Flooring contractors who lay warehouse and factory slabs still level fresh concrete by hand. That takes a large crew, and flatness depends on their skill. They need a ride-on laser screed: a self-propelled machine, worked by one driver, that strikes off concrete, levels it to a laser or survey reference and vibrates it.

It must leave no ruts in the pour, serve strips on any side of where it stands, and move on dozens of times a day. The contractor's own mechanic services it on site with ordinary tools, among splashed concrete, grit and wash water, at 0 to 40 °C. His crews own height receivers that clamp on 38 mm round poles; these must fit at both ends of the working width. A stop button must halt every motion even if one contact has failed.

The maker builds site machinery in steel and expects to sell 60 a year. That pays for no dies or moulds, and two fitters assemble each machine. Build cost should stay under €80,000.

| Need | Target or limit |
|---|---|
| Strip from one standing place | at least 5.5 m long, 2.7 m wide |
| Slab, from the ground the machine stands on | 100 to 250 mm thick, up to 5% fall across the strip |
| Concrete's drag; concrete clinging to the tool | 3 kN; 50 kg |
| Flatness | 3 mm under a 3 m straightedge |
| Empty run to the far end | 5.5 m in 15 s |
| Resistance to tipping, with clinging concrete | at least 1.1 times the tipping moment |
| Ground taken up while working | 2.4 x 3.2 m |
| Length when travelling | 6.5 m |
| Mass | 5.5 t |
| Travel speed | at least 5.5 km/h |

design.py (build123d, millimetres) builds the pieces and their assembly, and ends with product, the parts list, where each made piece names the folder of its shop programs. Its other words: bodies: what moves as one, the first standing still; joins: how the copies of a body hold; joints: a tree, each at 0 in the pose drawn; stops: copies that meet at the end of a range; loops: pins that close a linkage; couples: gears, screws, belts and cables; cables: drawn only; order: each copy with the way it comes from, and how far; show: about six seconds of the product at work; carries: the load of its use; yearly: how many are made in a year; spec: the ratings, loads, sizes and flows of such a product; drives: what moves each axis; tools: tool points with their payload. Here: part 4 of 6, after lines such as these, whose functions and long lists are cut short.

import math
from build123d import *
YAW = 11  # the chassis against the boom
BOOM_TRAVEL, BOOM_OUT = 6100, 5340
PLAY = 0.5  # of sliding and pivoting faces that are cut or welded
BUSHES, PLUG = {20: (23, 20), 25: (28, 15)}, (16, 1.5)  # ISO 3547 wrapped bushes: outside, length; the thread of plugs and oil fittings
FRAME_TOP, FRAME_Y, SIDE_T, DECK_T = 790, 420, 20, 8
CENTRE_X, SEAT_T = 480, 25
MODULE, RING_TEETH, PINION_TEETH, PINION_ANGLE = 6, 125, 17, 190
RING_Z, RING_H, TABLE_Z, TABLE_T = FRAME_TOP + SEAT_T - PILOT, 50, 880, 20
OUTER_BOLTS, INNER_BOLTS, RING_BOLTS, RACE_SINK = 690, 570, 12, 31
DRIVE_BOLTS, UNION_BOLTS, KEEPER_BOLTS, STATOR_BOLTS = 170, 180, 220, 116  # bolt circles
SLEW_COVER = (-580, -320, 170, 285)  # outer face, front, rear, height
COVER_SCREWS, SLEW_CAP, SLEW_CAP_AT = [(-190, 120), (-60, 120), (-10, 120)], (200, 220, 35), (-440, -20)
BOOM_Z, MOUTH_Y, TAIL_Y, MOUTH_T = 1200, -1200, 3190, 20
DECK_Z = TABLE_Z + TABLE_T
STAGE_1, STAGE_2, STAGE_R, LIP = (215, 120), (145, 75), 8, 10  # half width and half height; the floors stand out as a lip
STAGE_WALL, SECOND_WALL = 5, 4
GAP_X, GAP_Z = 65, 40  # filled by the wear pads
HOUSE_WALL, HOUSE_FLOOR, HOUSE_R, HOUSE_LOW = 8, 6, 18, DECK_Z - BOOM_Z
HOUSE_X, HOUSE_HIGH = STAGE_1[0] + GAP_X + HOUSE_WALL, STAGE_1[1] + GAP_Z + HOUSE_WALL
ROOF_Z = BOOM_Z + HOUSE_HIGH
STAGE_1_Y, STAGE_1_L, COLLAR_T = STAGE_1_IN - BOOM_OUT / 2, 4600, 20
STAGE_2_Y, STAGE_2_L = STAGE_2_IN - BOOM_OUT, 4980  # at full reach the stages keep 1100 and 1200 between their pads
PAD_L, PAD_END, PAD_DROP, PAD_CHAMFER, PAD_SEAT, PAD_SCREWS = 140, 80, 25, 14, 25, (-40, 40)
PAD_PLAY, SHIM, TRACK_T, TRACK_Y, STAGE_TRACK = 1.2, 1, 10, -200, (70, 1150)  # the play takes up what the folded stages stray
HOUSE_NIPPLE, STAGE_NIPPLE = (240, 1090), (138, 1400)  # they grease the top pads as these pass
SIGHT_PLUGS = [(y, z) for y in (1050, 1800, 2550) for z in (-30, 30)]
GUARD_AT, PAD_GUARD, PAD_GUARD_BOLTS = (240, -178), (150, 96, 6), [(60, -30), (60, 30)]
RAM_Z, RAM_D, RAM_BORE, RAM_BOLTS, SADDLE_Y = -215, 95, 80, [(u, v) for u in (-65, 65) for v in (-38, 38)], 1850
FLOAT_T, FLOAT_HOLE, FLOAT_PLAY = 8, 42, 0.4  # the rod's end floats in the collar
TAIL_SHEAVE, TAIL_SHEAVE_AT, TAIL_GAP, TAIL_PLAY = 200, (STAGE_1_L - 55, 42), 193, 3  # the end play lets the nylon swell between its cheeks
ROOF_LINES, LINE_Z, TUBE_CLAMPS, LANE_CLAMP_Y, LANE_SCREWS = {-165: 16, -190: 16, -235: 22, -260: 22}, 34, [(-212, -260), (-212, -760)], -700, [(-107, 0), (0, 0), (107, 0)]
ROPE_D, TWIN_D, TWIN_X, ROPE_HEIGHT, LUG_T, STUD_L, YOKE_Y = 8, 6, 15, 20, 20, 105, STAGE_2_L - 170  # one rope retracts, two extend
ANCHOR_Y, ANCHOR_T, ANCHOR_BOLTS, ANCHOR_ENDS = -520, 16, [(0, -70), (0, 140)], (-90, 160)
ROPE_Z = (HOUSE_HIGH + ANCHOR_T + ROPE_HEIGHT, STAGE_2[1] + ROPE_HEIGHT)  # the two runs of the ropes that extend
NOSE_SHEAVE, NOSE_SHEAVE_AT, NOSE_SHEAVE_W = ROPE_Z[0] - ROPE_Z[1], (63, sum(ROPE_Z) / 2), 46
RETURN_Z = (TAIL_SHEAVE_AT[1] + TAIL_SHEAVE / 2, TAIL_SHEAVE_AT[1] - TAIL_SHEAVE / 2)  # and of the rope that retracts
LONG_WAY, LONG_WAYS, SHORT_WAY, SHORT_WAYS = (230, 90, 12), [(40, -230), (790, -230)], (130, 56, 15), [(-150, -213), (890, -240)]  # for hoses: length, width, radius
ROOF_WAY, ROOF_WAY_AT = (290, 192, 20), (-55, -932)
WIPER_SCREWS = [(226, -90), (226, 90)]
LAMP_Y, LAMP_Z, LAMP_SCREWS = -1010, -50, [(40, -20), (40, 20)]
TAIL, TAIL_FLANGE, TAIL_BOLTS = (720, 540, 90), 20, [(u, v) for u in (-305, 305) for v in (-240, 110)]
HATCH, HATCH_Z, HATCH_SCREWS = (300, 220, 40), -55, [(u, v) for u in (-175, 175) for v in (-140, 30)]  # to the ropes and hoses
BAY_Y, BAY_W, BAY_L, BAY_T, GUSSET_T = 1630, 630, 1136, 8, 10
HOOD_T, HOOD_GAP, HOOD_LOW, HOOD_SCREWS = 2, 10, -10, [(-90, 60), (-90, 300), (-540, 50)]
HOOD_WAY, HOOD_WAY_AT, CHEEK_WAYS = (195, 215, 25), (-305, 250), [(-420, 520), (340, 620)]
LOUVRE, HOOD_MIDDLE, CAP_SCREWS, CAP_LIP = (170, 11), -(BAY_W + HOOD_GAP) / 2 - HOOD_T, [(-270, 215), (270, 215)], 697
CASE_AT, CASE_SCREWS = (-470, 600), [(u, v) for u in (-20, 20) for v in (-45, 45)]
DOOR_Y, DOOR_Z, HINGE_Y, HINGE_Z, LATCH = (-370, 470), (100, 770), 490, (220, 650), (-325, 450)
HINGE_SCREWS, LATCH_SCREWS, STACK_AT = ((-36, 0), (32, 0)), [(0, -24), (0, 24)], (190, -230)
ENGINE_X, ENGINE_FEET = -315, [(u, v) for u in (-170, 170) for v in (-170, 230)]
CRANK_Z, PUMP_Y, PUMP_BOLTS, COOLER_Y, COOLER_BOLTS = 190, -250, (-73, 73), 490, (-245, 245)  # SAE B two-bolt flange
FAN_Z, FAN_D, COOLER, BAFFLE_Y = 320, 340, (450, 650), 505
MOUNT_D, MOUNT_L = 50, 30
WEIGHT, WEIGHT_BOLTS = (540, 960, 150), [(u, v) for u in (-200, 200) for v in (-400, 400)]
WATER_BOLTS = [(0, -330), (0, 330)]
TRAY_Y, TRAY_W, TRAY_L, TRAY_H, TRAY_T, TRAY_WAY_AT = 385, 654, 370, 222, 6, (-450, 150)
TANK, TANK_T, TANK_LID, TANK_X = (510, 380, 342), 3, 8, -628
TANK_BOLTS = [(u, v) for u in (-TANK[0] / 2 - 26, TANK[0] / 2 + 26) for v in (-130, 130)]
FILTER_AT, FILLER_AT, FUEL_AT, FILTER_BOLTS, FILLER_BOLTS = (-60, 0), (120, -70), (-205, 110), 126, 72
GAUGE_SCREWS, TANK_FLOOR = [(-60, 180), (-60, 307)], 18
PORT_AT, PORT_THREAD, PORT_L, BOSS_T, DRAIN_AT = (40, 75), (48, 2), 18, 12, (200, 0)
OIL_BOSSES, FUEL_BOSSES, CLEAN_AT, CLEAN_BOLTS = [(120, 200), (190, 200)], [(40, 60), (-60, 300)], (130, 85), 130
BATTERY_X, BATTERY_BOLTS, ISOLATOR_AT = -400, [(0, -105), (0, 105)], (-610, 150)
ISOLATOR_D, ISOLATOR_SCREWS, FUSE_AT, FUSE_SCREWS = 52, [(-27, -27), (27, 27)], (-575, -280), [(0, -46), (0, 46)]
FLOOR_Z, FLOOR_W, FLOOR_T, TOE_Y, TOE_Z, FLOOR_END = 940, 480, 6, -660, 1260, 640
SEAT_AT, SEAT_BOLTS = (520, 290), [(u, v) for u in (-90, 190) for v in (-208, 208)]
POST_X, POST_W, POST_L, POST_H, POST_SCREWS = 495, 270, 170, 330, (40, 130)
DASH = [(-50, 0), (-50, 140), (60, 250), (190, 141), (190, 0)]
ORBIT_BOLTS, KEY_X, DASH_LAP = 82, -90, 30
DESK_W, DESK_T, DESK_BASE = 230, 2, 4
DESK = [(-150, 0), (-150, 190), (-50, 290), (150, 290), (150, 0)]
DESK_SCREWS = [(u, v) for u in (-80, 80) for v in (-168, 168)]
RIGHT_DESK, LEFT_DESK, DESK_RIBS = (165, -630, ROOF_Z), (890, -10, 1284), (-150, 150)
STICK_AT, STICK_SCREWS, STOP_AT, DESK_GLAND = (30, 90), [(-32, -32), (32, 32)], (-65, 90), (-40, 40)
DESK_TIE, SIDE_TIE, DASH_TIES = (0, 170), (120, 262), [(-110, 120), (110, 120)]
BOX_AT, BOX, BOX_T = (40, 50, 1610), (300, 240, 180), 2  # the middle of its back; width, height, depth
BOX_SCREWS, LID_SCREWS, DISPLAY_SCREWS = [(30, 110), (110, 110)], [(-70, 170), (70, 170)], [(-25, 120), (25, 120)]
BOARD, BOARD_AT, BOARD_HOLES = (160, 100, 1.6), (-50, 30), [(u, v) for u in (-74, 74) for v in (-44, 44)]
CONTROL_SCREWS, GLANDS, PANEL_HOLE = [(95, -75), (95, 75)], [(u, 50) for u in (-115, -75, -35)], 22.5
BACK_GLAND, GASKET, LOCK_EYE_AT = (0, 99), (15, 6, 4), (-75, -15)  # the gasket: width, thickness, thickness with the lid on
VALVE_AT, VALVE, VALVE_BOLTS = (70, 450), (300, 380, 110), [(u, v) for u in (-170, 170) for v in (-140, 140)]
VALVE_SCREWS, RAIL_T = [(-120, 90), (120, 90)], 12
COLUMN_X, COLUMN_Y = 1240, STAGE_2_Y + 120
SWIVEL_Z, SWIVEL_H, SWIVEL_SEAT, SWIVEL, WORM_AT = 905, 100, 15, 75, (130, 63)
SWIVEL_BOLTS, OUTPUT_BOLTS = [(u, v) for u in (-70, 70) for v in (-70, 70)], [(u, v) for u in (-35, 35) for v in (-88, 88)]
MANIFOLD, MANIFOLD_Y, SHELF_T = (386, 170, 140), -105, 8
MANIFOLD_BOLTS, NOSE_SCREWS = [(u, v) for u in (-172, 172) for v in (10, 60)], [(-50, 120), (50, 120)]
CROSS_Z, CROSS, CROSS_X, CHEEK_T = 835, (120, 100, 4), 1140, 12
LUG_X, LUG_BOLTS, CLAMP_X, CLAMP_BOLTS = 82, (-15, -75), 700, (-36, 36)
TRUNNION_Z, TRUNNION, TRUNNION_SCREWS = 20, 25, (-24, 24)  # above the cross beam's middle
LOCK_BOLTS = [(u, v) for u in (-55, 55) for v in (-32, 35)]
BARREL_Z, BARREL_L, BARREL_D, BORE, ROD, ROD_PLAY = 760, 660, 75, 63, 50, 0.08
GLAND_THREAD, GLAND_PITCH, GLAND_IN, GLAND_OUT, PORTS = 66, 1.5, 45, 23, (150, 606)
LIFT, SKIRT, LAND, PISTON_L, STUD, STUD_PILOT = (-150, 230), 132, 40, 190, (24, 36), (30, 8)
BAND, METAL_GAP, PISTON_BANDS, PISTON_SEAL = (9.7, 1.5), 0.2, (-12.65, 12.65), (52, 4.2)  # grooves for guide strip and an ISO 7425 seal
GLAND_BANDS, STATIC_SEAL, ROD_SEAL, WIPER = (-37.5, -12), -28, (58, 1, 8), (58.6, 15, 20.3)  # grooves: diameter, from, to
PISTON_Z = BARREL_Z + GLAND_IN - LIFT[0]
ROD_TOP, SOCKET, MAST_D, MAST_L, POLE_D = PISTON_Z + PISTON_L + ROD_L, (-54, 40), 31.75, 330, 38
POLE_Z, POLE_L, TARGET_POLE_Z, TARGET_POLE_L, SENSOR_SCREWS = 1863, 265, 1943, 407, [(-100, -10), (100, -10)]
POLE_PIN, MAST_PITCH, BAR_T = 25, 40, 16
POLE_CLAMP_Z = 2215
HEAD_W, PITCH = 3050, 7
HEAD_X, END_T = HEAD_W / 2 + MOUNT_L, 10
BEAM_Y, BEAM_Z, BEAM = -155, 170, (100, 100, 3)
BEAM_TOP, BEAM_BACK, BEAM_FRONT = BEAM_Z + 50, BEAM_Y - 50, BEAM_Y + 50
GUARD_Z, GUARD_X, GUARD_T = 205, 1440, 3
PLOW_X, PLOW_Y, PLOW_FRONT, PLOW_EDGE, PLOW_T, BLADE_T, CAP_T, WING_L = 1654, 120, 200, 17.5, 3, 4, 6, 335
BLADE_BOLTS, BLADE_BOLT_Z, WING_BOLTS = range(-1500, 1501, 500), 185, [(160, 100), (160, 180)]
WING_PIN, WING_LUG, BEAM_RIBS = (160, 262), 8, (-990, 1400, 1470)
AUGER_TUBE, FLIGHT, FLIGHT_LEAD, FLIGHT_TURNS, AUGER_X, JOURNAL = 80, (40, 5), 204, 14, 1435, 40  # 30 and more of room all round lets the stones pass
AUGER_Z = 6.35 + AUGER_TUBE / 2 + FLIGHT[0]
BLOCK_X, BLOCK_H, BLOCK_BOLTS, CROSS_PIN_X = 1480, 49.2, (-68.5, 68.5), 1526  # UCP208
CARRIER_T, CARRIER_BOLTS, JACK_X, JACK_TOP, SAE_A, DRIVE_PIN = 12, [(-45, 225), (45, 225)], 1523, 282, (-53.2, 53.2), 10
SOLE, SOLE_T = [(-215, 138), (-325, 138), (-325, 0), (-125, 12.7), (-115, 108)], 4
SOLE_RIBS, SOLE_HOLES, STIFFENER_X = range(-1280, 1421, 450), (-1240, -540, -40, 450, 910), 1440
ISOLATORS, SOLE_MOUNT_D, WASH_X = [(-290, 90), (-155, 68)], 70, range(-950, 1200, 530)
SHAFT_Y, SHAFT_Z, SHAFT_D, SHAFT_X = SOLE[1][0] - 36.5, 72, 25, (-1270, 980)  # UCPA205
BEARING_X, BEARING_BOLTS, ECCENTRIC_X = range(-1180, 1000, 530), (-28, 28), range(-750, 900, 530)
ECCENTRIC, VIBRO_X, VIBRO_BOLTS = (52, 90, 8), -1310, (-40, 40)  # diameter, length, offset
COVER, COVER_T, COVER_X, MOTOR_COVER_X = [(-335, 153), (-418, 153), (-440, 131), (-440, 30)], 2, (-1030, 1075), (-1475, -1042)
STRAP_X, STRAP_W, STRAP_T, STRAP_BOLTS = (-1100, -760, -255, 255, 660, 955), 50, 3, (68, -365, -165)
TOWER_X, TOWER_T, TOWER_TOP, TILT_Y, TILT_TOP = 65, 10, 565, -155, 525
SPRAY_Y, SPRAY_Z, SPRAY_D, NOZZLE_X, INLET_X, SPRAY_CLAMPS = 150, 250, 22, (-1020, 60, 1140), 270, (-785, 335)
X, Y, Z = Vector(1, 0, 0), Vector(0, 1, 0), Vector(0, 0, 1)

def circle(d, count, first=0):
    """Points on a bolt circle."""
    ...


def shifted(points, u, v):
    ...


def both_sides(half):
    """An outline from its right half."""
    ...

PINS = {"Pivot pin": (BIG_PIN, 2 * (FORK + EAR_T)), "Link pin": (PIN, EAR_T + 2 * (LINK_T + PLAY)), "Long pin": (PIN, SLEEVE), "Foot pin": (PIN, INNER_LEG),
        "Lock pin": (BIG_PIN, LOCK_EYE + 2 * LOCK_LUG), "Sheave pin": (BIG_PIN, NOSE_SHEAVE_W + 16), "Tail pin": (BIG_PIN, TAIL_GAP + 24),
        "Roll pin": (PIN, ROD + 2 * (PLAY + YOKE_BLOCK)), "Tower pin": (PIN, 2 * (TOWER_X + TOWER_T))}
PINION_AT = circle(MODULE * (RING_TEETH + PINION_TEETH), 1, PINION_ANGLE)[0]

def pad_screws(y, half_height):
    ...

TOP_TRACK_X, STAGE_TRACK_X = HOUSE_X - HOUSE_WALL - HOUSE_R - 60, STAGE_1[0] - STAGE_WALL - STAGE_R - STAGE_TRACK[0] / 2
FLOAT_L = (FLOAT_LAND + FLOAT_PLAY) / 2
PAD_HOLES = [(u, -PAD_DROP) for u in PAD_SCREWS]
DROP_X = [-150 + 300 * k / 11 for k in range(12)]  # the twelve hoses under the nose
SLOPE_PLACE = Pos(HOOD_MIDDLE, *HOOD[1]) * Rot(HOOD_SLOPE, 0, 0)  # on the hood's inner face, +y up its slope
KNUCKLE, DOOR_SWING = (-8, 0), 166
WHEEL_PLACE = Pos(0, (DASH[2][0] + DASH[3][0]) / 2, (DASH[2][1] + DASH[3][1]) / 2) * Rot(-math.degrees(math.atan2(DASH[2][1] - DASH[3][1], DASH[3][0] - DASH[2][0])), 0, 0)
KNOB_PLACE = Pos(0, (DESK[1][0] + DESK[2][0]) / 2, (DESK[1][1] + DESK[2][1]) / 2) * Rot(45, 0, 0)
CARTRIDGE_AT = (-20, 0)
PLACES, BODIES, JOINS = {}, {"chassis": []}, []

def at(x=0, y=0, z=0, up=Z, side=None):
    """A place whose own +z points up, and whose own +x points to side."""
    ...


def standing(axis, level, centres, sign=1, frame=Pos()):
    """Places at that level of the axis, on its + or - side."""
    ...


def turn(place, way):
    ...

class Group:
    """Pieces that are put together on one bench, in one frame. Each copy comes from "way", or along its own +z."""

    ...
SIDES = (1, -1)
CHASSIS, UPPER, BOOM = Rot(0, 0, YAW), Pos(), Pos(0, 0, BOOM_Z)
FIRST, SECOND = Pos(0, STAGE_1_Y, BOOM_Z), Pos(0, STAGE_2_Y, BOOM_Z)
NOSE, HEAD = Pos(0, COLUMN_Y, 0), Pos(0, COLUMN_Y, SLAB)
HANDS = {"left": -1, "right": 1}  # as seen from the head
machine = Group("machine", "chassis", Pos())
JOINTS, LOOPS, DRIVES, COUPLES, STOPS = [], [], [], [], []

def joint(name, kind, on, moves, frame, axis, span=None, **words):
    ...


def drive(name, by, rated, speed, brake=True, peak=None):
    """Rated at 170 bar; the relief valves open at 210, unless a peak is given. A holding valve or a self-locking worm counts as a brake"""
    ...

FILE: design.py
def weld_upper_frame():
    g = Group("upper frame", "upper", UPPER)
    wall, track_z = HOUSE_X - HOUSE_WALL, BOOM_Z - STAGE_1[1] - GAP_Z
    house = g.put("Boom housing", BOOM)
    g.put("Top track", [Pos(s * TOP_TRACK_X, 0, ROOF_Z - HOUSE_WALL) for s in SIDES], -Z, 500, weld=house)
    g.put("Nut plate", standing("z", ROOF_Z - HOUSE_WALL, shifted(ANCHOR_BOLTS, 0, ANCHOR_Y), -1), travel=20, weld=house)
    tracks = g.put("Boom track", [Pos(s * (wall - 70), 0, track_z) for s in SIDES], -Z, weld=house)
    bolsters = [g.put("Track bolster", Pos(s * (wall - 70), MOUTH_Y + PAD_END + 45, track_z - DECK_T), -Z, weld=[house, track]) for s, track in zip(SIDES, tracks)]
    inside = Group("housing floor", "upper", UPPER)
    floor = inside.put("Housing floor", Pos(0, 0, DECK_Z), weld=[house, *bolsters])
    inside.put("Ram saddle", Pos(0, SADDLE_Y, BOOM_Z + RAM_Z), weld=floor)
    g.take(inside, -Z)
    g.put("Turntable", Pos(0, 0, TABLE_Z), -Z, weld=[house, floor])
    mouth = g.put("Mouth plate", Pos(0, MOUTH_Y, BOOM_Z), -Y, weld=[house, floor, *tracks])
    g.put("Tail flange", Pos(0, TAIL_Y, BOOM_Z), Y, weld=[house, floor])
    g.put("Lifting eye", [Pos(s * (HOUSE_X + 6), MOUTH_Y, BOOM_Z) for s in SIDES], Z, 800, weld=[house, mouth])
    g.put("Anchor stop", [Pos(0, ANCHOR_Y + y + math.copysign(15 + PLAY / 2, y), ROOF_Z) for y in ANCHOR_ENDS], weld=house)
    g.put("Valve rail", [Pos(VALVE_AT[0] + u, VALVE_AT[1], ROOF_Z) for u, _ in VALVE_BOLTS[::2]], weld=house)
    post = g.put("Box post", Pos(BOX_AT[0], BOX_AT[1], ROOF_Z), weld=house)
    g.weld_nuts(8, post, "z", BOX_AT[2] - BOX[1] / 2 - 6, [(BOX_AT[0] + u, BOX_AT[1] - v) for u, v in BOX_SCREWS], -1)
    post = g.put("Cover post", Pos(0, 0, DECK_Z), weld="Turntable-1")
    g.weld_nuts(8, post, "x", SLEW_COVER[0] + 8, shifted(COVER_SCREWS, 0, DECK_Z))
    for piece, bay in (("Engine deck", ENGINE_BAY), ("Weight deck", WEIGHT_BAY)):
        deck = g.put(piece, bay, turn(bay, -X), weld=house)
        g.put("Bay gusset", [bay * Pos(0, s * (BAY_L - GUSSET_T) / 2) for s in SIDES], weld=[deck, house])
    tray = g.put("Tray", TRAY, -X, weld=house)
    g.put("Tank shelf", TRAY * Pos(0, 0, TRAY_H), weld=[tray, house])
    well = g.put("Footwell", Pos(HOUSE_X, 0, FLOOR_Z), X, weld=house)
    g.put("Floor rib", [Pos(HOUSE_X, y, FLOOR_Z) for y in (-470, FLOOR_END - 25)], X, 500, weld=[well, house])
    g.weld_nuts(8, well, "z", FLOOR_Z, [(SEAT_AT[0] + v, SEAT_AT[1] + u) for u, v in TANK_BOLTS], -1)
    post = g.put("Console post", Pos(POST_X, TOE_Y + 22, TOE_Z), weld=well)
    for s in SIDES:
        g.weld_nuts(6, post, "x", s * (POST_W / 2 - 3), [(y, DASH_LAP / 2) for y in POST_SCREWS], -s, DASH_AT)
    bracket = g.put("Desk bracket", Pos(*LEFT_DESK), weld=well)
    g.put("Desk rib", [Pos(HOUSE_X, LEFT_DESK[1] + y, FLOOR_Z) for y in DESK_RIBS], X, 800, weld=[well, bracket, house])
    g.put("Handrail", Pos(*LEFT_DESK) * Pos(138, 0) * Rot(0, 0, 90), weld=bracket)
    g.trim("Long trim", house, "x", -HOUSE_X, LONG_WAYS, -1, BOOM)
    g.trim("Short trim", house, "x", HOUSE_X, SHORT_WAYS, 1, BOOM)
    g.trim("Roof trim", house, "z", ROOF_Z, [ROOF_WAY_AT])
    g.put("Grease nipple", standing("z", ROOF_Z, both_sides([HOUSE_NIPPLE])), travel=15)
    g.put("Tube clamp", standing("z", ROOF_Z, TUBE_CLAMPS), travel=80)
    g.screws("Bolt M8x60", "z", ROOF_Z + 52, TUBE_CLAMPS)
    g.trim("Tray trim", tray, "y", TRAY_L / 2, [TRAY_WAY_AT], frame=TRAY)
    return g


ENGINE_BAY, WEIGHT_BAY = Pos(-HOUSE_X, BAY_Y, DECK_Z), Pos(HOUSE_X, BAY_Y, DECK_Z) * Rot(0, 0, 180)
TRAY = Pos(-HOUSE_X, TRAY_Y, DECK_Z)
OIL_TANK, FUEL_TANK = Pos(TANK_X, TRAY_Y, DECK_Z + TRAY_H + DECK_T), Pos(*SEAT_AT, FLOOR_Z + FLOOR_T) * Rot(0, 0, -90)
ENGINE = ENGINE_BAY * Pos(ENGINE_X, 0, BAY_T + MOUNT_L)
DASH_AT, BOX_PLACE = Pos(POST_X, TOE_Y + 22, TOE_Z + POST_H - DASH_LAP), Pos(*BOX_AT) * Rot(90, 0, 0)


def fit_slew(g):
    ring = g.unit([("Slew ring", CHASSIS * Pos(0, 0, RING_Z), "chassis"), ("Slew race", Pos(0, 0, RING_Z), "upper")], -Z)
    g.screws("Cap screw M16x55", "z", RING_Z + RACE_SINK, circle(INNER_BOLTS, RING_BOLTS, 15), -1)
    g.unit([("Union body", CHASSIS * Pos(0, 0, FRAME_TOP), "chassis"), ("Union spool", Pos(0, 0, TABLE_Z), "upper")], -Z)
    g.screws("Bolt M10x30", "z", TABLE_Z - 12, circle(UNION_BOLTS, 4, 45), -1)
    machine.put("Rubber mount", standing("z", FRAME_TOP, circle(KEEPER_BOLTS, 2, 90), -1, CHASSIS), travel=200)
    machine.screws("Bolt M10x35", "z", FRAME_TOP + SEAT_T, circle(KEEPER_BOLTS, 2, 90), frame=CHASSIS)
    machine.take(g, Z, 400)
    machine.screws("Bolt M16x60", "z", FRAME_TOP, circle(OUTER_BOLTS, RING_BOLTS, 15), -1, CHASSIS)
    machine.put("Union keeper", CHASSIS * Pos(0, 0, FRAME_TOP - MOUNT_L), -Z, 200)
    machine.screws("Bolt M10x20", "z", FRAME_TOP - MOUNT_L - 10, circle(KEEPER_BOLTS, 2, 90), -1, CHASSIS)
    machine.screws("Bolt M10x30", "z", FRAME_TOP - MOUNT_L - 10, circle(STATOR_BOLTS, 2, 90), -1, CHASSIS)
    machine.body = "upper"
    lag = (PINION_ANGLE - YAW) % (360 / RING_TEETH)
    place = Pos(*PINION_AT, DECK_Z)
    motor = machine.unit([("Slew drive", place, "upper"), ("Slew pinion", place * Rot(0, 0, PINION_ANGLE + 180 + (180 + lag * RING_TEETH) / PINION_TEETH), "pinion")], Z)
    machine.screws("Bolt M12x35", "z", 16, circle(DRIVE_BOLTS, 4, 45), frame=place)
    joint("slew", "hinge", "chassis", "upper", Pos(0, 0, RING_Z + 30), Z)
    joint("slew pinion", "hinge", "upper", "pinion", place, Z)
    COUPLES.append({"follows": "slew pinion", "drive": "slew", "ratio": RING_TEETH / PINION_TEETH, "between": [motor[1], ring[0]]})
    drive("slew", motor, 12000, 12)


def corners(half, y):
    """The four corners of a stage, each with the wear pad's own axes."""
    return [Pos(u * half[0], y, v * half[1]) * Location(Plane((0, 0, 0), X * u, Z * v)) for u in SIDES for v in SIDES]


def fit_mouth_pads(frame, half, y, screw, level):
    for place in corners(half, y):
        machine.put("Mouth shim", frame * place, -Y, 200)
        g = Group(f"mouth pad {len(PLACES['Mouth shim'])}", machine.body, frame * place)
        pad = g.put("Mouth pad")
        g.put("Pad insert", standing("x", GAP_X - SHIM, PAD_HOLES), travel=40, press=pad)
        machine.take(g, -Y, 200)
    for s in SIDES:
        machine.screws(screw, "x", s * level, pad_screws(y, half[1]), s, frame)


def weld_backers(g, shell, half, y, wall):
    g.put("Pad backer", [place * at(-wall, 0, -PAD_DROP, -X) for place in corners(half, y)], travel=20, weld=shell)


def fit_tail_pads(g, half, y):
    for place in corners(half, y):
        top, out = place.position.Z > 0, turn(place, X)
        if top:
            g.put("Top shim", place, out, 100)
        g.put("Top pad" if top else "Tail pad", place, out, 200)
        seat = PAD_SEAT + SHIM * top
        g.put("Pad sleeve", standing("x", seat, PAD_HOLES, frame=place), travel=70)
        g.screws("Cap screw M10x45", "x", seat + 5, PAD_HOLES, frame=place)


def rope_end(g, piece, x, y, z, toward):
    """A stud between two nuts; they set the rope's tension."""
    place = at(x, y, z, Y * toward)
    end = Group(f"{piece.lower()} {len(PLACES.get(piece, [])) + 1}", g.body, g.frame * place)
    end.put(piece)
    end.put("Nut M12", Pos(0, 0, LUG_T / 2), -Z, 60)
    g.take(end, Y * toward, 60)
    g.put("Nut M12", place * at(z=-LUG_T / 2, up=-Z), travel=40)


def fit_boom():
    ram = machine.unit([("Boom cylinder", Pos(0, MOUTH_Y - MOUTH_T, BOOM_Z + RAM_Z), "upper"), ("Boom rod", FIRST * Pos(0, FLOAT_T, RAM_Z), "stage 1")], -Y, 3300)
    machine.screws("Bolt M12x40", "y", MOUTH_Y - MOUTH_T - 20, shifted(RAM_BOLTS, 0, BOOM_Z + RAM_Z), -1)
    machine.put("Float bush", FIRST * at(0, 0, RAM_Z, Y), -Y, 90, "stage 1")
    g, (w, h) = Group("first stage", "stage 1", FIRST), STAGE_1
    shell = g.put("First stage")
    g.put("Stage track", [Pos(s * STAGE_TRACK_X, 0, h - STAGE_WALL) for s in SIDES], -Z, weld=shell)
    weld_backers(g, shell, STAGE_1, STAGE_1_L - PAD_END, STAGE_WALL)
    cheeks = g.put("Tail cheek", [Pos(s * (TAIL_GAP / 2 + 6), TAIL_SHEAVE_AT[0]) for s in SIDES], -Z, weld=shell)
    floor = g.put("First floor", Pos(0, 0, -h), -Z, weld=[shell, *cheeks])
    collar = g.put("Boom collar", Pos(), -Y, weld=[shell, floor])
    g.put("Collar brace", Pos(), -Z, weld=[collar, floor])
    g.put("Sheave cheek", [Pos(s * (NOSE_SHEAVE_W / 2 + 4), *NOSE_SHEAVE_AT) for s in SIDES], weld=[shell, collar])
    g.put("Grease nipple", standing("z", h, both_sides([STAGE_NIPPLE])), travel=15)
    g.put("Sight plug", [place for s in SIDES for place in standing("x", s * w, SIGHT_PLUGS, s)], travel=15)
    g.put("Tail sheave", at(0, *TAIL_SHEAVE_AT, X), Y, body="tail sheave")
    g.pin("Tail pin", at(0, *TAIL_SHEAVE_AT, X))
    fit_tail_pads(g, STAGE_1, STAGE_1_L - PAD_END)
    machine.take(g, -Y, 1800)
    machine.put("Float bush", FIRST * at(0, -2 * FLOAT_L, RAM_Z, -Y), travel=70, body="stage 1")
    machine.put("Rod nut", FIRST * at(0, -2 * FLOAT_L - FLOAT_T, RAM_Z, -Y), travel=50, body="stage 1")
    fit_mouth_pads(BOOM, STAGE_1, MOUTH_Y + PAD_END, "Bolt M10x45", HOUSE_X + 12)
    for s in SIDES:
        machine.put("Pad guard", BOOM * Pos(s * GUARD_AT[0], MOUTH_Y - MOUTH_T - PAD_GUARD[2] / 2, GUARD_AT[1]) * Rot(0, 0, 90 - 90 * s), -Y, 50)
    machine.screws("Bolt M8x25", "y", MOUTH_Y - MOUTH_T - PAD_GUARD[2], both_sides(shifted(PAD_GUARD_BOLTS, *GUARD_AT)), -1, BOOM)
    x, y = ROOF_WAY_AT[0], ROOF_WAY_AT[1] - LANE_CLAMP_Y
    machine.reach("Lane clamp", [Pos(0, LANE_CLAMP_Y, ROOF_Z - HOUSE_WALL)], -Z * 4, Y * y, X * x, Z * 100)
    machine.screws("Screw M6x20", "z", ROOF_Z, shifted(LANE_SCREWS, 0, LANE_CLAMP_Y))
    g = Group("rope anchor", "upper", BOOM * Pos(0, ANCHOR_Y))
    base = g.put("Anchor plate", Pos(0, 0, HOUSE_HIGH))
    g.put("Rope anchor", weld=base)
    rope_end(g, "Rope stud", 0, 0, RETURN_Z[0], 1)
    machine.take(g, Z, 100)
    machine.screws("Bolt M10x35", "z", HOUSE_HIGH + ANCHOR_T, ANCHOR_BOLTS, frame=g.frame, washer=10)
    for s in SIDES:
        rope_end(machine, "Twin stud", s * TWIN_X, ANCHOR_Y, BOOM_Z + ROPE_Z[0], -1)

    g, nose, (w, h) = Group("second stage", "stage 2", SECOND), COLUMN_Y - STAGE_2_Y, STAGE_2
    shell = g.put("Second stage")
    weld_backers(g, shell, STAGE_2, STAGE_2_L - PAD_END, SECOND_WALL)
    yoke = g.put("Rope yoke", Pos(0, YOKE_Y), -Z, weld=shell)
    floor = g.put("Second floor", Pos(0, 0, -h), -Z, weld=[shell, yoke])
    g.put("Tip plate", Pos(), -Y, weld=shell)
    sides = g.put("Nose side", [Pos(s * (w + 5), nose) for s in SIDES], -Z, weld=shell)
    g.put("Swivel seat", Pos(0, nose, SWIVEL_Z + SWIVEL_H - BOOM_Z), -Z, weld=sides)
    g.put("Manifold shelf", Pos(0, nose + MANIFOLD_Y, h), weld=shell)
    for s in SIDES:
        rope_end(g, "Twin stud", s * TWIN_X, YOKE_Y, ROPE_Z[1], -1)
    rope_end(g, "Rope stud", 0, YOKE_Y, RETURN_Z[1], 1)
    fit_tail_pads(g, STAGE_2, STAGE_2_L - PAD_END)
    machine.take(g, -Y, 1850)
    machine.body = "stage 1"
    fit_mouth_pads(FIRST, STAGE_2, PAD_END, "Bolt M10x30", STAGE_1[0])
    for s in SIDES:
        machine.put("Boom wiper", FIRST * Pos(0, -COLLAR_T - 3) * Rot(0, 0, 90 - 90 * s), X * s)
    machine.screws("Bolt M8x25", "y", -COLLAR_T - 6, both_sides(WIPER_SCREWS), -1, FIRST)
    machine.put("Nose sheave", FIRST * at(0, *NOSE_SHEAVE_AT, X), Z, body="nose sheave")
    machine.pin("Sheave pin", FIRST * at(0, *NOSE_SHEAVE_AT, X))
    machine.put("Grease nipple", FIRST * at(PINS["Sheave pin"][1] / 2 + 5, *NOSE_SHEAVE_AT, X), travel=15)
    span = (-BOOM_OUT / 2, (BOOM_TRAVEL - BOOM_OUT) / 2)
    joint("telescope", "slide", "upper", "stage 1", Pos(0, MOUTH_Y + PAD_END, BOOM_Z), -Y, span)
    joint("second stage", "slide", "stage 1", "stage 2", FIRST * Pos(0, PAD_END), -Y, span)
    joint("nose sheave", "hinge", "stage 1", "nose sheave", FIRST * Pos(0, *NOSE_SHEAVE_AT), X)
    joint("tail sheave", "hinge", "stage 1", "tail sheave", FIRST * Pos(0, *TAIL_SHEAVE_AT), X)
    COUPLES.append({"follows": "second stage", "drive": "telescope", "ratio": 1, "cable": True})
    drive("telescope", ram, 46000, 230, peak=52000)  # port reliefs: 170 bar on the rod's side, 100 on the other; at full reach the pads and the drag ask 29 kN greased and 44 dry


def fit_engine():
    machine.body = "upper"
    machine.put("Tail weight", Pos(0, TAIL_Y + TAIL_FLANGE, BOOM_Z), Y)
    machine.screws("Bolt M16x110", "y", TAIL_Y + TAIL_FLANGE + TAIL[2], TAIL_BOLTS, frame=BOOM)
    machine.put("Tail cover", BOOM * Pos(0, TAIL_Y + TAIL_FLANGE + TAIL[2]), Y)
    machine.screws("Screw M8x12", "y", TAIL_Y + TAIL_FLANGE + TAIL[2] + 2, HATCH_SCREWS, frame=BOOM)
    weight = WEIGHT_BAY * Pos(-BAY_W / 2 + 15, 0, BAY_T)
    machine.put("Counterweight", weight, travel=500)
    machine.screws("Bolt M16x40", "z", -BAY_T, WEIGHT_BOLTS, -1, weight)
    machine.put("Water tank", weight * Pos(0, 0, WEIGHT[2]))
    machine.screws("Bolt M8x25", "z", WEIGHT[2] + 10, WATER_BOLTS, frame=weight)
    g = Group("power unit", "upper", ENGINE)
    g.put("Engine")
    g.put("Rubber mount", [Pos(x, y, -MOUNT_L) for x, y in ENGINE_FEET], -Z)
    g.screws("Bolt M10x20", "z", 8, ENGINE_FEET)
    g.put("Pump", Pos(0, PUMP_Y, CRANK_Z), -Y)
    g.screws("Bolt M12x35", "y", PUMP_Y - 14, [(u, CRANK_Z) for u in PUMP_BOLTS], -1)
    machine.take(g, Z, 600)
    machine.screws("Bolt M10x20", "z", -MOUNT_L - BAY_T, ENGINE_FEET, -1, ENGINE)
    cooler = ENGINE * Pos(0, COOLER_Y, -MOUNT_L)
    machine.reach("Cooler", [cooler], Y * 20, Z * 900)  # its shroud goes over the fan last
    machine.screws("Bolt M8x16", "z", 6, [(u, 0) for u in COOLER_BOLTS], frame=cooler)
    place = TRAY * Pos(BATTERY_X, 0, TRAY_T)
    battery = machine.put("Battery", place, -X, 450)
    machine.put("Battery clamp", [place, place * Rot(0, 0, 180)], -X, 450, clamp=battery)
    machine.screws("Bolt M8x20", "z", -TRAY_T, BATTERY_BOLTS, -1, place)
    machine.put("Isolator", standing("y", TRAY_L / 2, [ISOLATOR_AT], frame=TRAY)[0] * Rot(0, 0, 90), travel=60)
    machine.screws("Screw M6x12", "y", TRAY_L / 2 + 6, shifted(ISOLATOR_SCREWS, *ISOLATOR_AT), frame=TRAY)
    place = ENGINE_BAY * Pos(*FUSE_AT, BAY_T)
    machine.put("Fuse holder", place)
    machine.screws("Screw M6x12", "z", 6, FUSE_SCREWS, frame=place)
    for frame, oil in ((OIL_TANK, True), (FUEL_TANK, False)):
        g, top, rear = Group("oil tank" if oil else "fuel tank", "upper", frame), TANK[2] + TANK_LID, TANK[1] / 2
        filler, bosses = (FILLER_AT, OIL_BOSSES) if oil else (FUEL_AT, FUEL_BOSSES)
        shell = g.put("Tank shell" if oil else "Fuel shell")
        ends = [g.put("Tank end", Pos(TANK[0] / 2, 0), X, weld=shell), g.put("Gauge end" if oil else "Tank end", Rot(0, 0, 180) * Pos(TANK[0] / 2, 0), -X, weld=shell)]
        g.put("Tank boss", standing("y", rear, bosses) + standing("z", TANK_FLOOR, [DRAIN_AT], -1), travel=20, weld=shell)
        if oil:
            g.put("Tank port", standing("y", rear, [PORT_AT]), weld=shell)
            g.put("Tank baffle", Pos(-5, 0), travel=350, weld=shell)
            g.weld_nuts(10, ends[1], "x", -TANK[0] / 2, [(-y, z) for y, z in GAUGE_SCREWS])
        g.put("Oil lid" if oil else "Fuel lid", Pos(0, 0, TANK[2]), weld=[shell, *ends])
        g.put("Drain plug", standing("z", TANK_FLOOR - BOSS_T, [DRAIN_AT], -1), travel=20)
        g.put("Hose tail", standing("y", rear + BOSS_T, bosses if oil else bosses[1:]), travel=20)
        g.put("Filler cap", Pos(*filler, top))
        g.screws("Screw M5x10", "z", top + 4, shifted(circle(FILLER_BOLTS, 3), *filler))
        if oil:
            g.put("Suction valve", standing("y", rear + PORT_L, [PORT_AT]), travel=190)
            g.put("Cleaning cover", Pos(*CLEAN_AT, top), travel=50)
            g.screws("Screw M6x12", "z", top + 5, shifted(circle(CLEAN_BOLTS, 6), *CLEAN_AT))
            g.put("Return filter", Pos(*FILTER_AT, top))
            g.screws("Bolt M8x20", "z", top + 10, shifted(circle(FILTER_BOLTS, 2), *FILTER_AT))
            face = Rot(0, 0, 180) * Pos(TANK[0] / 2 + TANK_T, 0)
            g.put("Sight gauge", face, -X)
            g.put("Gauge bolt", standing("x", 17, GAUGE_SCREWS, frame=face), travel=40)
        else:
            g.put("Fuel cock", standing("y", rear + BOSS_T, bosses[:1]), travel=20)
            g.put("Seat", Pos(0, 0, top) * Rot(0, 0, 90))
            g.screws("Bolt M8x20", "z", TANK[2], SEAT_BOLTS, -1)
        machine.take(g, Z, 500)
    machine.screws("Bolt M8x12", "z", TANK_T, TANK_BOLTS, frame=OIL_TANK)
    machine.reach("Bolt M8x16", standing("z", TANK_T, TANK_BOLTS[:2], frame=FUEL_TANK), Z * 26, X * 600)
    machine.screws("Bolt M8x16", "z", TANK_T, TANK_BOLTS[2:], frame=FUEL_TANK)
    valve = Pos(*VALVE_AT, ROOF_Z + RAIL_T)
    machine.put("Valve bank", valve)
    machine.screws("Bolt M8x20", "z", 10, VALVE_BOLTS, frame=valve)
    machine.put("Valve cover", valve * at(z=2 * VALVE_SCREWS[0][1], up=-Z), Z)
    for s in SIDES:
        machine.screws("Screw M6x12", "x", s * (VALVE[0] / 2 + 2), VALVE_SCREWS, s, valve)


def fit_controls():
    g, (w, h, d) = Group("electrical box", "upper", BOX_PLACE), BOX
    box, spots = g.put("Electric box"), shifted(BOARD_HOLES, *BOARD_AT)
    for s in SIDES:
        side = g.put("Box side", Pos(s * (w - BOX_T) / 2, 0), X * s, weld=box)
        g.put("Clinch nut", standing("x", s * (w / 2 - BOX_T), LID_SCREWS, -s), travel=20, press=side)
    g.put("Standoff", [Pos(u, v) for u, v in spots], -Z, 20, press=box)
    g.put("Power board", Pos(*BOARD_AT, 8))
    g.screws("Screw M3x6", "z", 8 + BOARD[2], spots)
    g.put("Controller", Pos(CONTROL_SCREWS[0][0], 0, BOX_T))
    g.screws("Screw M6x12", "z", 0, CONTROL_SCREWS, -1)
    for u, v in GLANDS:
        g.fitting("Cable gland", at(u, -h / 2, v, -Y), BOX_T)
    g.fitting("Cable gland", at(*BACK_GLAND, up=-Z), BOX_T)
    g.put("Grade display", at(0, h / 2, DISPLAY_SCREWS[0][1], Y))
    g.screws("Screw M6x12", "y", h / 2 - BOX_T, DISPLAY_SCREWS, -1)
    machine.take(g, Z)
    machine.reach("Bolt M8x16", standing("y", BOX_T - h / 2, BOX_SCREWS, frame=BOX_PLACE), Z * 20, -Y * d)
    g = Group("box lid", "upper", BOX_PLACE * at(z=d + GASKET[2] + BOX_T, up=-Z))
    lid = g.put("Box lid")
    g.put("Lid gasket", Pos(0, 0, BOX_T), travel=40, glue=lid)
    g.put("Lock eye", standing("z", 0, [LOCK_EYE_AT], -1), travel=20)
    g.screws("Screw M5x8", "z", BOX_T, [LOCK_EYE_AT])
    machine.take(g, -Y, 100)
    for s in SIDES:
        machine.screws("Screw M5x8", "x", s * (w / 2 + BOX_T), LID_SCREWS, s, BOX_PLACE)

    for name, spot, knob in (("right desk", RIGHT_DESK, "Speed knob"), ("left desk", LEFT_DESK, "Lamp switch")):
        frame, top = Pos(*spot) * Pos(0, 0, DESK_BASE), DESK[2][1]
        g = Group(name, "upper", frame)
        desk = g.put("Desk")
        g.put("Clinch nut", [at(u, v, top - DESK_T, -Z) for u, v in shifted(STICK_SCREWS, *STICK_AT)], travel=20, press=desk)
        sides = [g.put("Desk side", Pos(s * (DESK_W - DESK_T) / 2, 0), X * s, weld=desk) for s in SIDES]
        g.put("Desk base", Pos(), -Z, weld=[desk, *sides])
        g.tie_mounts("y", DESK[0][0], [DESK_TIE], -1, DESK_T, STICK_AT)
        for s in SIDES:
            g.tie_mounts("x", s * DESK_W / 2, [SIDE_TIE], s, DESK_T, STICK_AT)
        g.put("Joystick", Pos(*STICK_AT, top))
        g.screws("Screw M5x10", "z", top + 5, shifted(STICK_SCREWS, *STICK_AT))
        g.fitting("Stop button", Pos(*STOP_AT, top), DESK_T)
        g.fitting(knob, KNOB_PLACE, DESK_T)
        g.fitting("Cable gland", at(DESK_GLAND[0], DESK[-1][0], DESK_GLAND[1], Y), DESK_T)
        machine.take(g, Z)
        machine.screws("Screw M6x10", "z", 0, DESK_SCREWS, frame=frame)

    g = Group("dash", "upper", DASH_AT)
    dash = g.put("Dash")
    for s in SIDES:
        g.put("Dash side", Pos(s * (POST_W + DESK_T) / 2, 0), X * s, weld=dash)
    g.tie_mounts("y", DASH[0][0] - DESK_T, DASH_TIES, -1, DESK_T)
    g.put("Steering unit", WHEEL_PLACE, -Z)
    g.unit([("Steering column", WHEEL_PLACE, "upper"), ("Steering shaft", WHEEL_PLACE, "steering wheel")], turn(WHEEL_PLACE, Z), 50)
    g.screws("Bolt M8x20", "z", DESK_T + 4, circle(ORBIT_BOLTS, 4, 45), frame=WHEEL_PLACE)
    g.fitting("Key switch", WHEEL_PLACE * Pos(KEY_X, 0, DESK_T), DESK_T)
    g.put("Steering wheel", WHEEL_PLACE * Pos(0, 0, 90), body="steering wheel")
    g.put("Wheel cap nut", WHEEL_PLACE * Pos(0, 0, 120), travel=40, body="steering wheel")
    machine.take(g, Z)
    for s in SIDES:
        machine.screws("Screw M6x10", "x", s * (POST_W / 2 + DESK_T), [(y, DASH_LAP / 2) for y in POST_SCREWS], s, DASH_AT)
    joint("steering wheel", "hinge", "upper", "steering wheel", DASH_AT * WHEEL_PLACE, Z)
    for s in SIDES:
        lamp = at(s * HOUSE_X, LAMP_Y, BOOM_Z + LAMP_Z, X * s)
        machine.put("Work lamp", lamp)
        machine.screws("Screw M6x12", "z", 6, LAMP_SCREWS, frame=lamp)


def fit_covers():
    g, side = Group("hood", "upper", ENGINE_BAY), Pos(-BAY_W - HOOD_T, 0)
    hood = g.put("Hood")
    wall = g.put("Hood side", side, -X, weld=hood)
    cheek = g.put("Hood cheek", Pos(-HOOD_GAP, 0), X, weld=hood)
    g.put("Hood baffle", Pos(0, BAFFLE_Y), -Z, 900, weld=[wall, cheek])
    spots = [*standing("z", 0, CAP_SCREWS, -1, SLOPE_PLACE), *standing("y", -BAY_L / 2, [(HOOD_MIDDLE, CAP_LIP)])]
    g.put("Clinch nut", spots, travel=20, press=hood)
    g.put("Hood cap", Pos(), Vector(0, -1, 1).normalized(), 50)
    g.put("Screw M5x8", [spot * at(z=-2 * HOOD_T, up=-Z) for spot in spots], travel=20)
    g.put("Manual case", side * Pos(0, *CASE_AT), X, 50)
    g.screws("Screw M5x8", "x", -HOOD_T, shifted(CASE_SCREWS, *CASE_AT), -1, side)
    g.trim("Hood trim", hood, "y", -BAY_L / 2 - HOOD_T, [HOOD_WAY_AT], -1)
    g.trim("Cheek trim", cheek, "x", -HOOD_GAP, CHEEK_WAYS)
    door = g.put("Hood door", side * Pos(-HOOD_T, 0), -X, body="door")
    hinges = [side * Pos(-HOOD_T, HINGE_Y, z) for z in HINGE_Z]
    leaves = [g.unit([("Door hinge", place, "upper"), ("Door leaf", place, "door")], -X) for place in hinges]
    for level, (y, _), body in zip((-HOOD_T, 0), HINGE_SCREWS, ("door", "upper")):
        g.screws("Screw M5x8", "x", level, [(HINGE_Y + y, z) for z in HINGE_Z], frame=side, body=body)
    place = side * Pos(-HOOD_T, *LATCH)
    latch = g.unit([("Door latch", place, "door"), ("Latch cam", place, "latch")], X, 50)
    g.screws("Screw M5x10", "x", -2 * HOOD_T, shifted(LATCH_SCREWS, *LATCH), -1, side, "door")
    joint("door", "hinge", "upper", "door", ENGINE_BAY * hinges[0] * Pos(*KNUCKLE), -Z, (0, DOOR_SWING), after={"latch": 90}, holds_by=[latch[1], wall])
    joint("latch", "hinge", "door", "latch", ENGINE_BAY * place, -X, (0, 90), holds_by=latch[::-1])
    STOPS.extend([{"joint": "door", "at": 0, "between": [door, wall]}, {"joint": "door", "at": DOOR_SWING, "between": leaves[0][::-1]}])
    machine.take(g, Z, 950)
    for s in SIDES:
        machine.screws("Screw M8x12", "y", s * (BAY_L / 2 + HOOD_T), HOOD_SCREWS, s, ENGINE_BAY)
    g, (x, front, rear, high) = Group("slew cover", "upper", Pos(0, 0, DECK_Z)), SLEW_COVER
    cover = g.put("Slew cover")
    g.put("Slew cover end", Pos(0, front + 1), -Y, weld=cover)
    g.put("Slew cover end", Pos(0, rear - 1), Y, weld=cover)
    g.put("Slew cap", at(*SLEW_CAP_AT, high + SLEW_CAP[2], -Z), Z, 50, weld=cover)
    machine.take(g, -X, 700)
    machine.screws("Bolt M8x16", "x", x, shifted(COVER_SCREWS, 0, DECK_Z), -1)


def fit_nose():
    machine.body = "stage 2"
    block = NOSE * Pos(0, MANIFOLD_Y, BOOM_Z + STAGE_2[1] + SHELF_T)
    machine.unit([("Head manifold", block), *[("Hose fitting", block * Pos(x, -62)) for x in DROP_X]], Z)
    machine.screws("Bolt M8x25", "z", -SHELF_T, MANIFOLD_BOLTS, -1, block)
    machine.put("Nose cover", block * at(z=2 * NOSE_SCREWS[0][1], up=-Z), Z)
    for s in SIDES:
        machine.screws("Screw M6x12", "x", s * (MANIFOLD[0] / 2 + 2), NOSE_SCREWS, s, block)
    swivel = NOSE * Pos(0, 0, SWIVEL_Z)
    motor = machine.unit([("Swivel drive", swivel, "stage 2"), ("Swivel ring", swivel, "cross beam")], -Z)
    machine.screws("Bolt M12x35", "z", SWIVEL_H + SWIVEL_SEAT, SWIVEL_BOLTS, frame=swivel)
    joint("swivel", "hinge", "stage 2", "cross beam", swivel * Pos(0, 0, 40), Z, (-SWIVEL, SWIVEL))
    drive("swivel", motor, 1500, 15)

    machine.body = "cross beam"
    g, face = Group("beam mount", "cross beam", CROSS_AT), (CROSS[0] + CHEEK_T) / 2
    mount = g.put("Mount plate", Pos(0, 0, CROSS[1] / 2))
    g.put("Mount lug", [Pos(u * LUG_X, v * face) for u in SIDES for v in SIDES], -Z, weld=mount)
    machine.take(g, -Z)
    machine.screws("Bolt M12x40", "z", CROSS[1] / 2, OUTPUT_BOLTS, -1, CROSS_AT)
    g = Group("cross beam", "cross beam", CROSS_AT)
    beam = g.put("Cross beam")
    for v in SIDES:
        g.put("Cheek", [Pos(s * COLUMN_X, v * face) * Rot(0, 0, 90 - 90 * s) for s in SIDES], Y * v, weld=beam)
    g.put("Beam spacer", standing("y", 0, both_sides([(LUG_X, LUG_BOLTS[0])])), weld=beam)
    g.rivet_nuts(beam, "y", -CROSS[0] / 2, both_sides([(CLAMP_X, v) for v in CLAMP_BOLTS]), -1)
    for s in SIDES:
        clamp = at(s * CLAMP_X, -CROSS[0] / 2, 0, -Y)
        g.put("Hose clamp", clamp)
        g.screws("Bolt M8x65", "z", 50, [(0, v) for v in CLAMP_BOLTS], frame=clamp)
    machine.take(g, -Z)
    machine.put("Beam spacer", standing("y", 0, both_sides([(LUG_X, LUG_BOLTS[1])]), frame=CROSS_AT), -Z, 60)
    spots = both_sides([(LUG_X, v) for v in LUG_BOLTS])
    machine.screws("Bolt M12x160", "y", -face - CHEEK_T / 2, spots, -1, CROSS_AT)
    machine.put("Lock nut M12", [CROSS_AT * at(u, face + CHEEK_T / 2, v, Y) for u, v in spots], travel=30)


CROSS_AT = NOSE * Pos(0, 0, CROSS_Z)
COLUMNS = {hand: NOSE * Pos(s * COLUMN_X, 0) * Rot(0, 0, 90 - 90 * s) for hand, s in HANDS.items()}  # +x points outward


def glanded_rod(hand, body, s):
    """The upper or lower rod. Its gland goes on from the piston's end, so that the seals never pass the cross hole."""
    frame, end = COLUMNS[hand], "upper" if s > 0 else "lower"
    r = Group(f"{hand} {end} rod", f"{hand} rod", frame)
    r.put("Column rod", at(z=PISTON_Z + PISTON_L * (s > 0), up=-Z * s))
    gland = Group(f"{hand} {end} gland", body, frame * at(z=BARREL_Z + BARREL_L * (s > 0), up=Z * s))
    nut = gland.put("Column gland")
    gland.put("O-ring 58x3", Pos(0, 0, STATIC_SEAL), -Z, 30)
    for piece in ("Rod seal", "Rod wiper"):
        gland.put(piece, Pos(), Z, 30, snap=nut)  # folded into its groove
    for z in GLAND_BANDS:
        gland.wind("Rod band", Pos(0, 0, z))
    r.take(gland, -Z * s, 320)
    return r

def fit_columns():
    for hand, frame in COLUMNS.items():
        body, rod = "cross beam" if hand == "left" else "right column", f"{hand} rod"
        g, ports = Group(f"{hand} column", body, frame), [Pos(-BARREL_D / 2, 0, BARREL_Z + z) for z in PORTS]
        barrel = g.put("Column barrel", Pos(0, 0, BARREL_Z))
        block = g.put("Fixed block" if hand == "left" else "Swing block", Pos(0, 0, CROSS_Z), -Z, weld=barrel)
        g.put("Valve body", ports[0], -X, weld=barrel)
        g.put("Port elbow", ports[1], -X, weld=barrel)
        g.put("Holding valve", standing("y", -20, [CARTRIDGE_AT], -1, ports[0]), travel=40)
        if hand == "right":
            depth = CROSS[0] / 2 - PLAY - BUSHES[TRUNNION][1] / 2
            g.put("Wrapped bush 25", [at(0, v * depth, CROSS_Z + TRUNNION_Z, Y * v) for v in SIDES], travel=25, press=block)
        lower, p = glanded_rod(hand, body, -1), Group(f"{hand} piston", rod, frame * Pos(0, 0, PISTON_Z + SKIRT + LAND / 2))
        piston = p.put("Column piston", Pos(0, 0, -SKIRT - LAND / 2))
        p.put("Piston seal", travel=90, snap=piston)  # stretched over the land
        for z in PISTON_BANDS:
            p.wind("Piston band", Pos(0, 0, z))
        lower.take(p, Z, 60)
        g.take(lower, -Z, 450)
        g.take(glanded_rod(hand, body, 1), Z, 300)
        machine.take(g, Z, 550)
        t = Group(hand, "cross beam", frame * Pos(0, 0, CROSS_Z))
        t.steps, face = machine.steps, CROSS[0] / 2 + CHEEK_T
        for s in SIDES:
            trunnion(t, at(0, s * face, TRUNNION_Z, Y * s))
            if hand == "left":
                t.screws("Bolt M12x35", "y", s * face, LOCK_BOLTS, s)
        m = Group(hand, rod, frame)
        m.steps = machine.steps
        m.put("Mast socket", Pos(0, 0, ROD_TOP))
        m.put("Mast", Pos(0, 0, ROD_TOP))
        m.put("Set screw M8x10", at((ROD - ROD_PLAY) / 2 + 10, 0, ROD_TOP + SOCKET[0] / 2, X), travel=20)
        m.put("Bolt M8x25", at(MAST_D / 2 + 25, 0, ROD_TOP + SOCKET[1] / 2, X), travel=35)
        pole_z = TARGET_POLE_Z if hand == "left" else POLE_Z
        if hand == "left":
            p, top = Group("target pole", rod, NOSE * Pos(-COLUMN_X, 0, pole_z + TARGET_POLE_L)), BAR_T
            pole_name = p.put("Target pole", Pos(0, 0, -TARGET_POLE_L) * Rot(0, 0, 180))
            p.put("Target bar", weld=pole_name)
            p.put("Slope sensor", Pos(), -Z)
            p.screws("Screw M6x25", "z", top, SENSOR_SCREWS)
            p.put("Pole clamp", Pos(0, 0, POLE_CLAMP_Z - pole_z - TARGET_POLE_L) * Rot(0, 0, 180), -Z, clamp=pole_name)
            p.unit([("Target", Pos(0, 0, top)), ("Target window", Pos(0, 0, top)), ("Target window", Pos(0, 0, top + 65))], Z)
            m.take(p, Z)
        else:
            pole_name = m.put("Short pole", Pos(0, 0, pole_z))
            m.put("Pole cap", Pos(0, 0, pole_z + POLE_L), travel=30, press=pole_name)
        m.screws("Screw M6x45", "x", POLE_D / 2, [(0, pole_z + POLE_PIN)])
        m.put("Lock nut M6", at(-POLE_D / 2, 0, pole_z + POLE_PIN, -X), travel=20)
        if hand == "right":
            joint("right trunnion", "hinge", "cross beam", body, frame * Pos(0, 0, CROSS_Z + TRUNNION_Z), Y, (-3, 10))
        joint(f"{hand} lift", "slide", body, rod, frame * Pos(0, 0, BARREL_Z + BARREL_L / 2), Z, LIFT)
        drive(f"{hand} lift", (barrel, piston), 18000, 100)


def trunnion(g, place, body=None):
    g.put("Trunnion pin", place, travel=45, body=body)
    g.screws("Bolt M8x20", "z", 10, [(u, 0) for u in TRUNNION_SCREWS], frame=place, body=body)


def blade_nuts(g, plow, bolts):
    g.put("Nut plate", standing("y", PLOW_FRONT - PLOW_T, [(x, BLADE_BOLT_Z) for x in bolts], -1), travel=20, weld=plow)


def weld_head():
    g = Group("head frame", "head", HEAD)
    beam = g.put("Head beam", Pos(0, BEAM_Y, BEAM_Z))
    ends = [g.put("End plate", Pos(s * (HEAD_X + END_T / 2), 0), X * s, weld=beam) for s in SIDES]
    guard = g.put("Auger guard", weld=beam)
    channel = Group("plow", "head", HEAD)
    plow = channel.put("Plow", weld=[guard, *ends])
    blade_nuts(channel, plow, BLADE_BOLTS)
    channel.weld_nuts(6, plow, "z", BEAM_TOP - PLOW_T, [(x, SPRAY_Y + 26) for x in SPRAY_CLAMPS], -1)
    g.take(channel, Y)
    caps = [g.put("Plow cap", Pos(s * (PLOW_X + CAP_T / 2), 0), X * s, weld=plow) for s in SIDES]
    g.weld_nuts(10, caps[1], "x", -PLOW_X, WING_BOLTS)
    g.put("Tracker post", Pos(PLOW_X + CAP_T, SPRAY_Y - 5), X, weld=caps[0])
    g.put("Wing lug", Pos(-PLOW_X - CAP_T, WING_PIN[0]), weld=plow)
    g.put("Head rib", [Pos(x, 0) for x in STRAP_X], weld=[beam, guard, plow])
    g.put("Beam rib", [Pos(x, 0) for x in BEAM_RIBS], weld=[beam, plow])
    g.put("Level pad", Pos(0, 0, GUARD_Z), weld=guard)
    for s, end in zip(SIDES, ends):
        hand = Rot(0, 0, 90 - 90 * s)
        g.put("End guard", Pos(s * (HEAD_X + END_T), -322) * hand, X * s, weld=end)
        g.put("Jack lug", Pos(s * JACK_X, 0, JACK_TOP) * hand, weld=end)
        towers = g.put("Tower plate", [Pos(s * COLUMN_X + u * (TOWER_X + TOWER_T / 2), 0) for u in SIDES], weld=[beam, guard, plow])
        g.put("Tower cap", Pos(s * COLUMN_X, TILT_Y, TOWER_TOP), weld=towers)
    g.rivet_nuts(beam, "z", BEAM_TOP, [(x, STRAP_BOLTS[2]) for x in STRAP_X])
    return g


def fit_auger(head):
    g, ends = Group("auger", "auger", HEAD * Pos(0, 0, AUGER_Z)), [Rot(0, 0, 0), Rot(0, 0, 180)]
    tube = g.put("Auger tube", at(up=X))
    for k in range(FLIGHT_TURNS):
        x = FLIGHT_LEAD * (k - FLIGHT_TURNS / 2)
        g.put("Auger flight", at(x, up=X), travel=AUGER_X + 20 - x, weld=tube)
    g.put("Auger stub", [end * at(AUGER_X, up=X, side=Z) for end in ends], weld=tube)
    for k, end in enumerate(ends):
        block = end * Pos(BLOCK_X, 0)
        g.unit([("Pillow block", block, "head"), ("Auger race", block * Rot(180, 0, 0), "auger")], turn(end, X), 120)
        g.put("Set screw M8x10", block * at(23, 0, 0.01 - JOURNAL / 2 - 10, -Z), travel=20)
        c = Group(f"auger carrier {k + 1}", "head", HEAD * end)
        carrier = c.put("Idler carrier" if k else "Auger carrier", Pos(HEAD_X, 0))
        c.put("Bearing shelf", Pos(BLOCK_X, 0, AUGER_Z + BLOCK_H), -X, weld=carrier)
        g.take(c, turn(end, X), 150)
        g.screws("Bolt M14x35", "z", BLOCK_H - 18, [(0, v) for v in BLOCK_BOLTS], -1, block, "head", washer=14)
    head.take(g, -Z)
    for end in ends:
        head.screws("Bolt M12x25", "x", HEAD_X + END_T, CARRIER_BOLTS, frame=end, washer=12)
        head.screws("Bolt M10x160", "z", JACK_TOP, [(JACK_X, 0)], frame=end)
    place = Pos(HEAD_X, 0, AUGER_Z)
    motor = head.unit([("Auger motor", place, "head"), ("Auger shaft", place, "auger")], X)
    head.screws("Cap screw M12x30", "x", 15, [(u, 0) for u in SAE_A], frame=place, washer=12)
    head.put("Drive pin", Pos(CROSS_PIN_X, 0, AUGER_Z - JOURNAL / 2), -Z, 60, "auger", press="Auger stub-1")
    joint("auger", "hinge", "head", "auger", HEAD * Pos(BLOCK_X, 0, AUGER_Z), X)
    drive("auger", motor, 380, 1200, False)


def fit_vibrator(head):
    g, cap_x = Group("vibrator", "head", HEAD), HEAD_W / 2 - 3
    sole = g.put("Vibrator sole")
    for x in SOLE_RIBS:
        g.put("Sole rib", Pos(x, 0), X, cap_x + 20 - x, weld=sole)
    g.put("Sole tab", [Pos(x, SOLE[0][0] - 18, SOLE[0][1]) for x in SOLE_RIBS], weld=sole)
    g.put("Sole stiffener", Pos(STIFFENER_X, 0), -Y, weld=sole)
    for s in SIDES:
        g.put("Vibrator cap", Pos(s * cap_x, 0), X * s, weld=sole)
    line = Pos(0, SHAFT_Y, SHAFT_Z)
    g.put("Motor bracket", line * Pos(VIBRO_X, 0), -Y, weld=sole)
    shaft = Group("eccentric shaft", "vibrator shaft", HEAD * line)
    shaft.put("Vibrator shaft", at(SHAFT_X[0], up=X))
    for x in sorted([*BEARING_X, *ECCENTRIC_X]):
        run = SHAFT_X[1] - x + 60
        if x in BEARING_X:
            shaft.unit([("Shaft block", Pos(x, 0), "head"), ("Shaft race", Pos(x, 0), "vibrator shaft")], X, run)
            shaft.put("Set screw M6x6", at(x + 18, 0, SHAFT_D / 2 + 6 - 0.01), travel=15)
        else:
            shaft.put("Eccentric", Pos(x, 0), X, run)
            shaft.put("Set screw M10x16", at(x, 0, -SHAFT_D / 2 - 16 + 0.01, -Z), travel=30)
    shaft.put("Coupling", at(SHAFT_X[0], up=X, side=-Y), -X)
    shaft.put("Set screw M8x10", at(SHAFT_X[0] + 13, -SHAFT_D / 2 - 10 + 0.01, 0, -Y), travel=20)
    g.take(shaft, -Y)
    g.reach("Bolt M10x16", standing("y", SOLE[1][0] + SOLE_T, [(x, SHAFT_Z + v) for x in BEARING_X for v in BEARING_BOLTS]), Y * 150, Z * 150)
    place = line * Pos(VIBRO_X - 10, 0)
    motor = g.unit([("Vibrator motor", place, "head"), ("Vibrator spindle", place, "vibrator shaft")], -X)
    g.screws("Cap screw M8x20", "x", 10, [(0, v) for v in VIBRO_BOLTS], frame=place)
    g.put("Set screw M8x10", line * at(SHAFT_X[0] - 13, -17.98, 0, -Y), travel=20, body="vibrator shaft")
    for s in SIDES:
        g.put("Sole mount", [at(s * HEAD_W / 2, y, z, X * s) for y, z in ISOLATORS])
        for y, z in ISOLATORS:
            g.reach("Bolt M10x16", standing("x", s * (cap_x - 3), [(y, z)], -s), X * -26 * s, Y * (SOLE[0][0] + 45 - y), Z * 150)
    head.take(g, -Y)
    for s in SIDES:
        head.screws("Bolt M10x20", "x", s * (HEAD_X + END_T), ISOLATORS, s)
    for piece, ends in (("Shaft cover", COVER_X), ("Motor cover", MOTOR_COVER_X)):
        g, straps = Group(piece.lower(), "head", HEAD), [x for x in STRAP_X if ends[0] < x < ends[1]]
        cover = g.put(piece)
        g.weld_nuts(8, cover, "y", COVER[-1][0] + COVER_T, [(x, STRAP_BOLTS[0]) for x in straps])
        g.weld_nuts(8, cover, "z", COVER[0][1] - COVER_T, [(x, STRAP_BOLTS[1]) for x in straps], -1)
        head.take(g, -Y)
    head.put("Cover strap", [Pos(x, 0) for x in STRAP_X])
    head.screws("Bolt M8x20", "z", BEAM_TOP + STRAP_T, [(x, STRAP_BOLTS[2]) for x in STRAP_X])
    head.screws("Bolt M8x16", "y", COVER[-1][0] - STRAP_T, [(x, STRAP_BOLTS[0]) for x in STRAP_X], -1)
    head.screws("Bolt M8x16", "z", COVER[0][1] + STRAP_T, [(x, STRAP_BOLTS[1]) for x in STRAP_X])
    joint("vibrator", "hinge", "head", "vibrator shaft", HEAD * line * Pos(BEARING_X[2], 0), X)
    drive("vibrator", motor, 14, 18000, False)
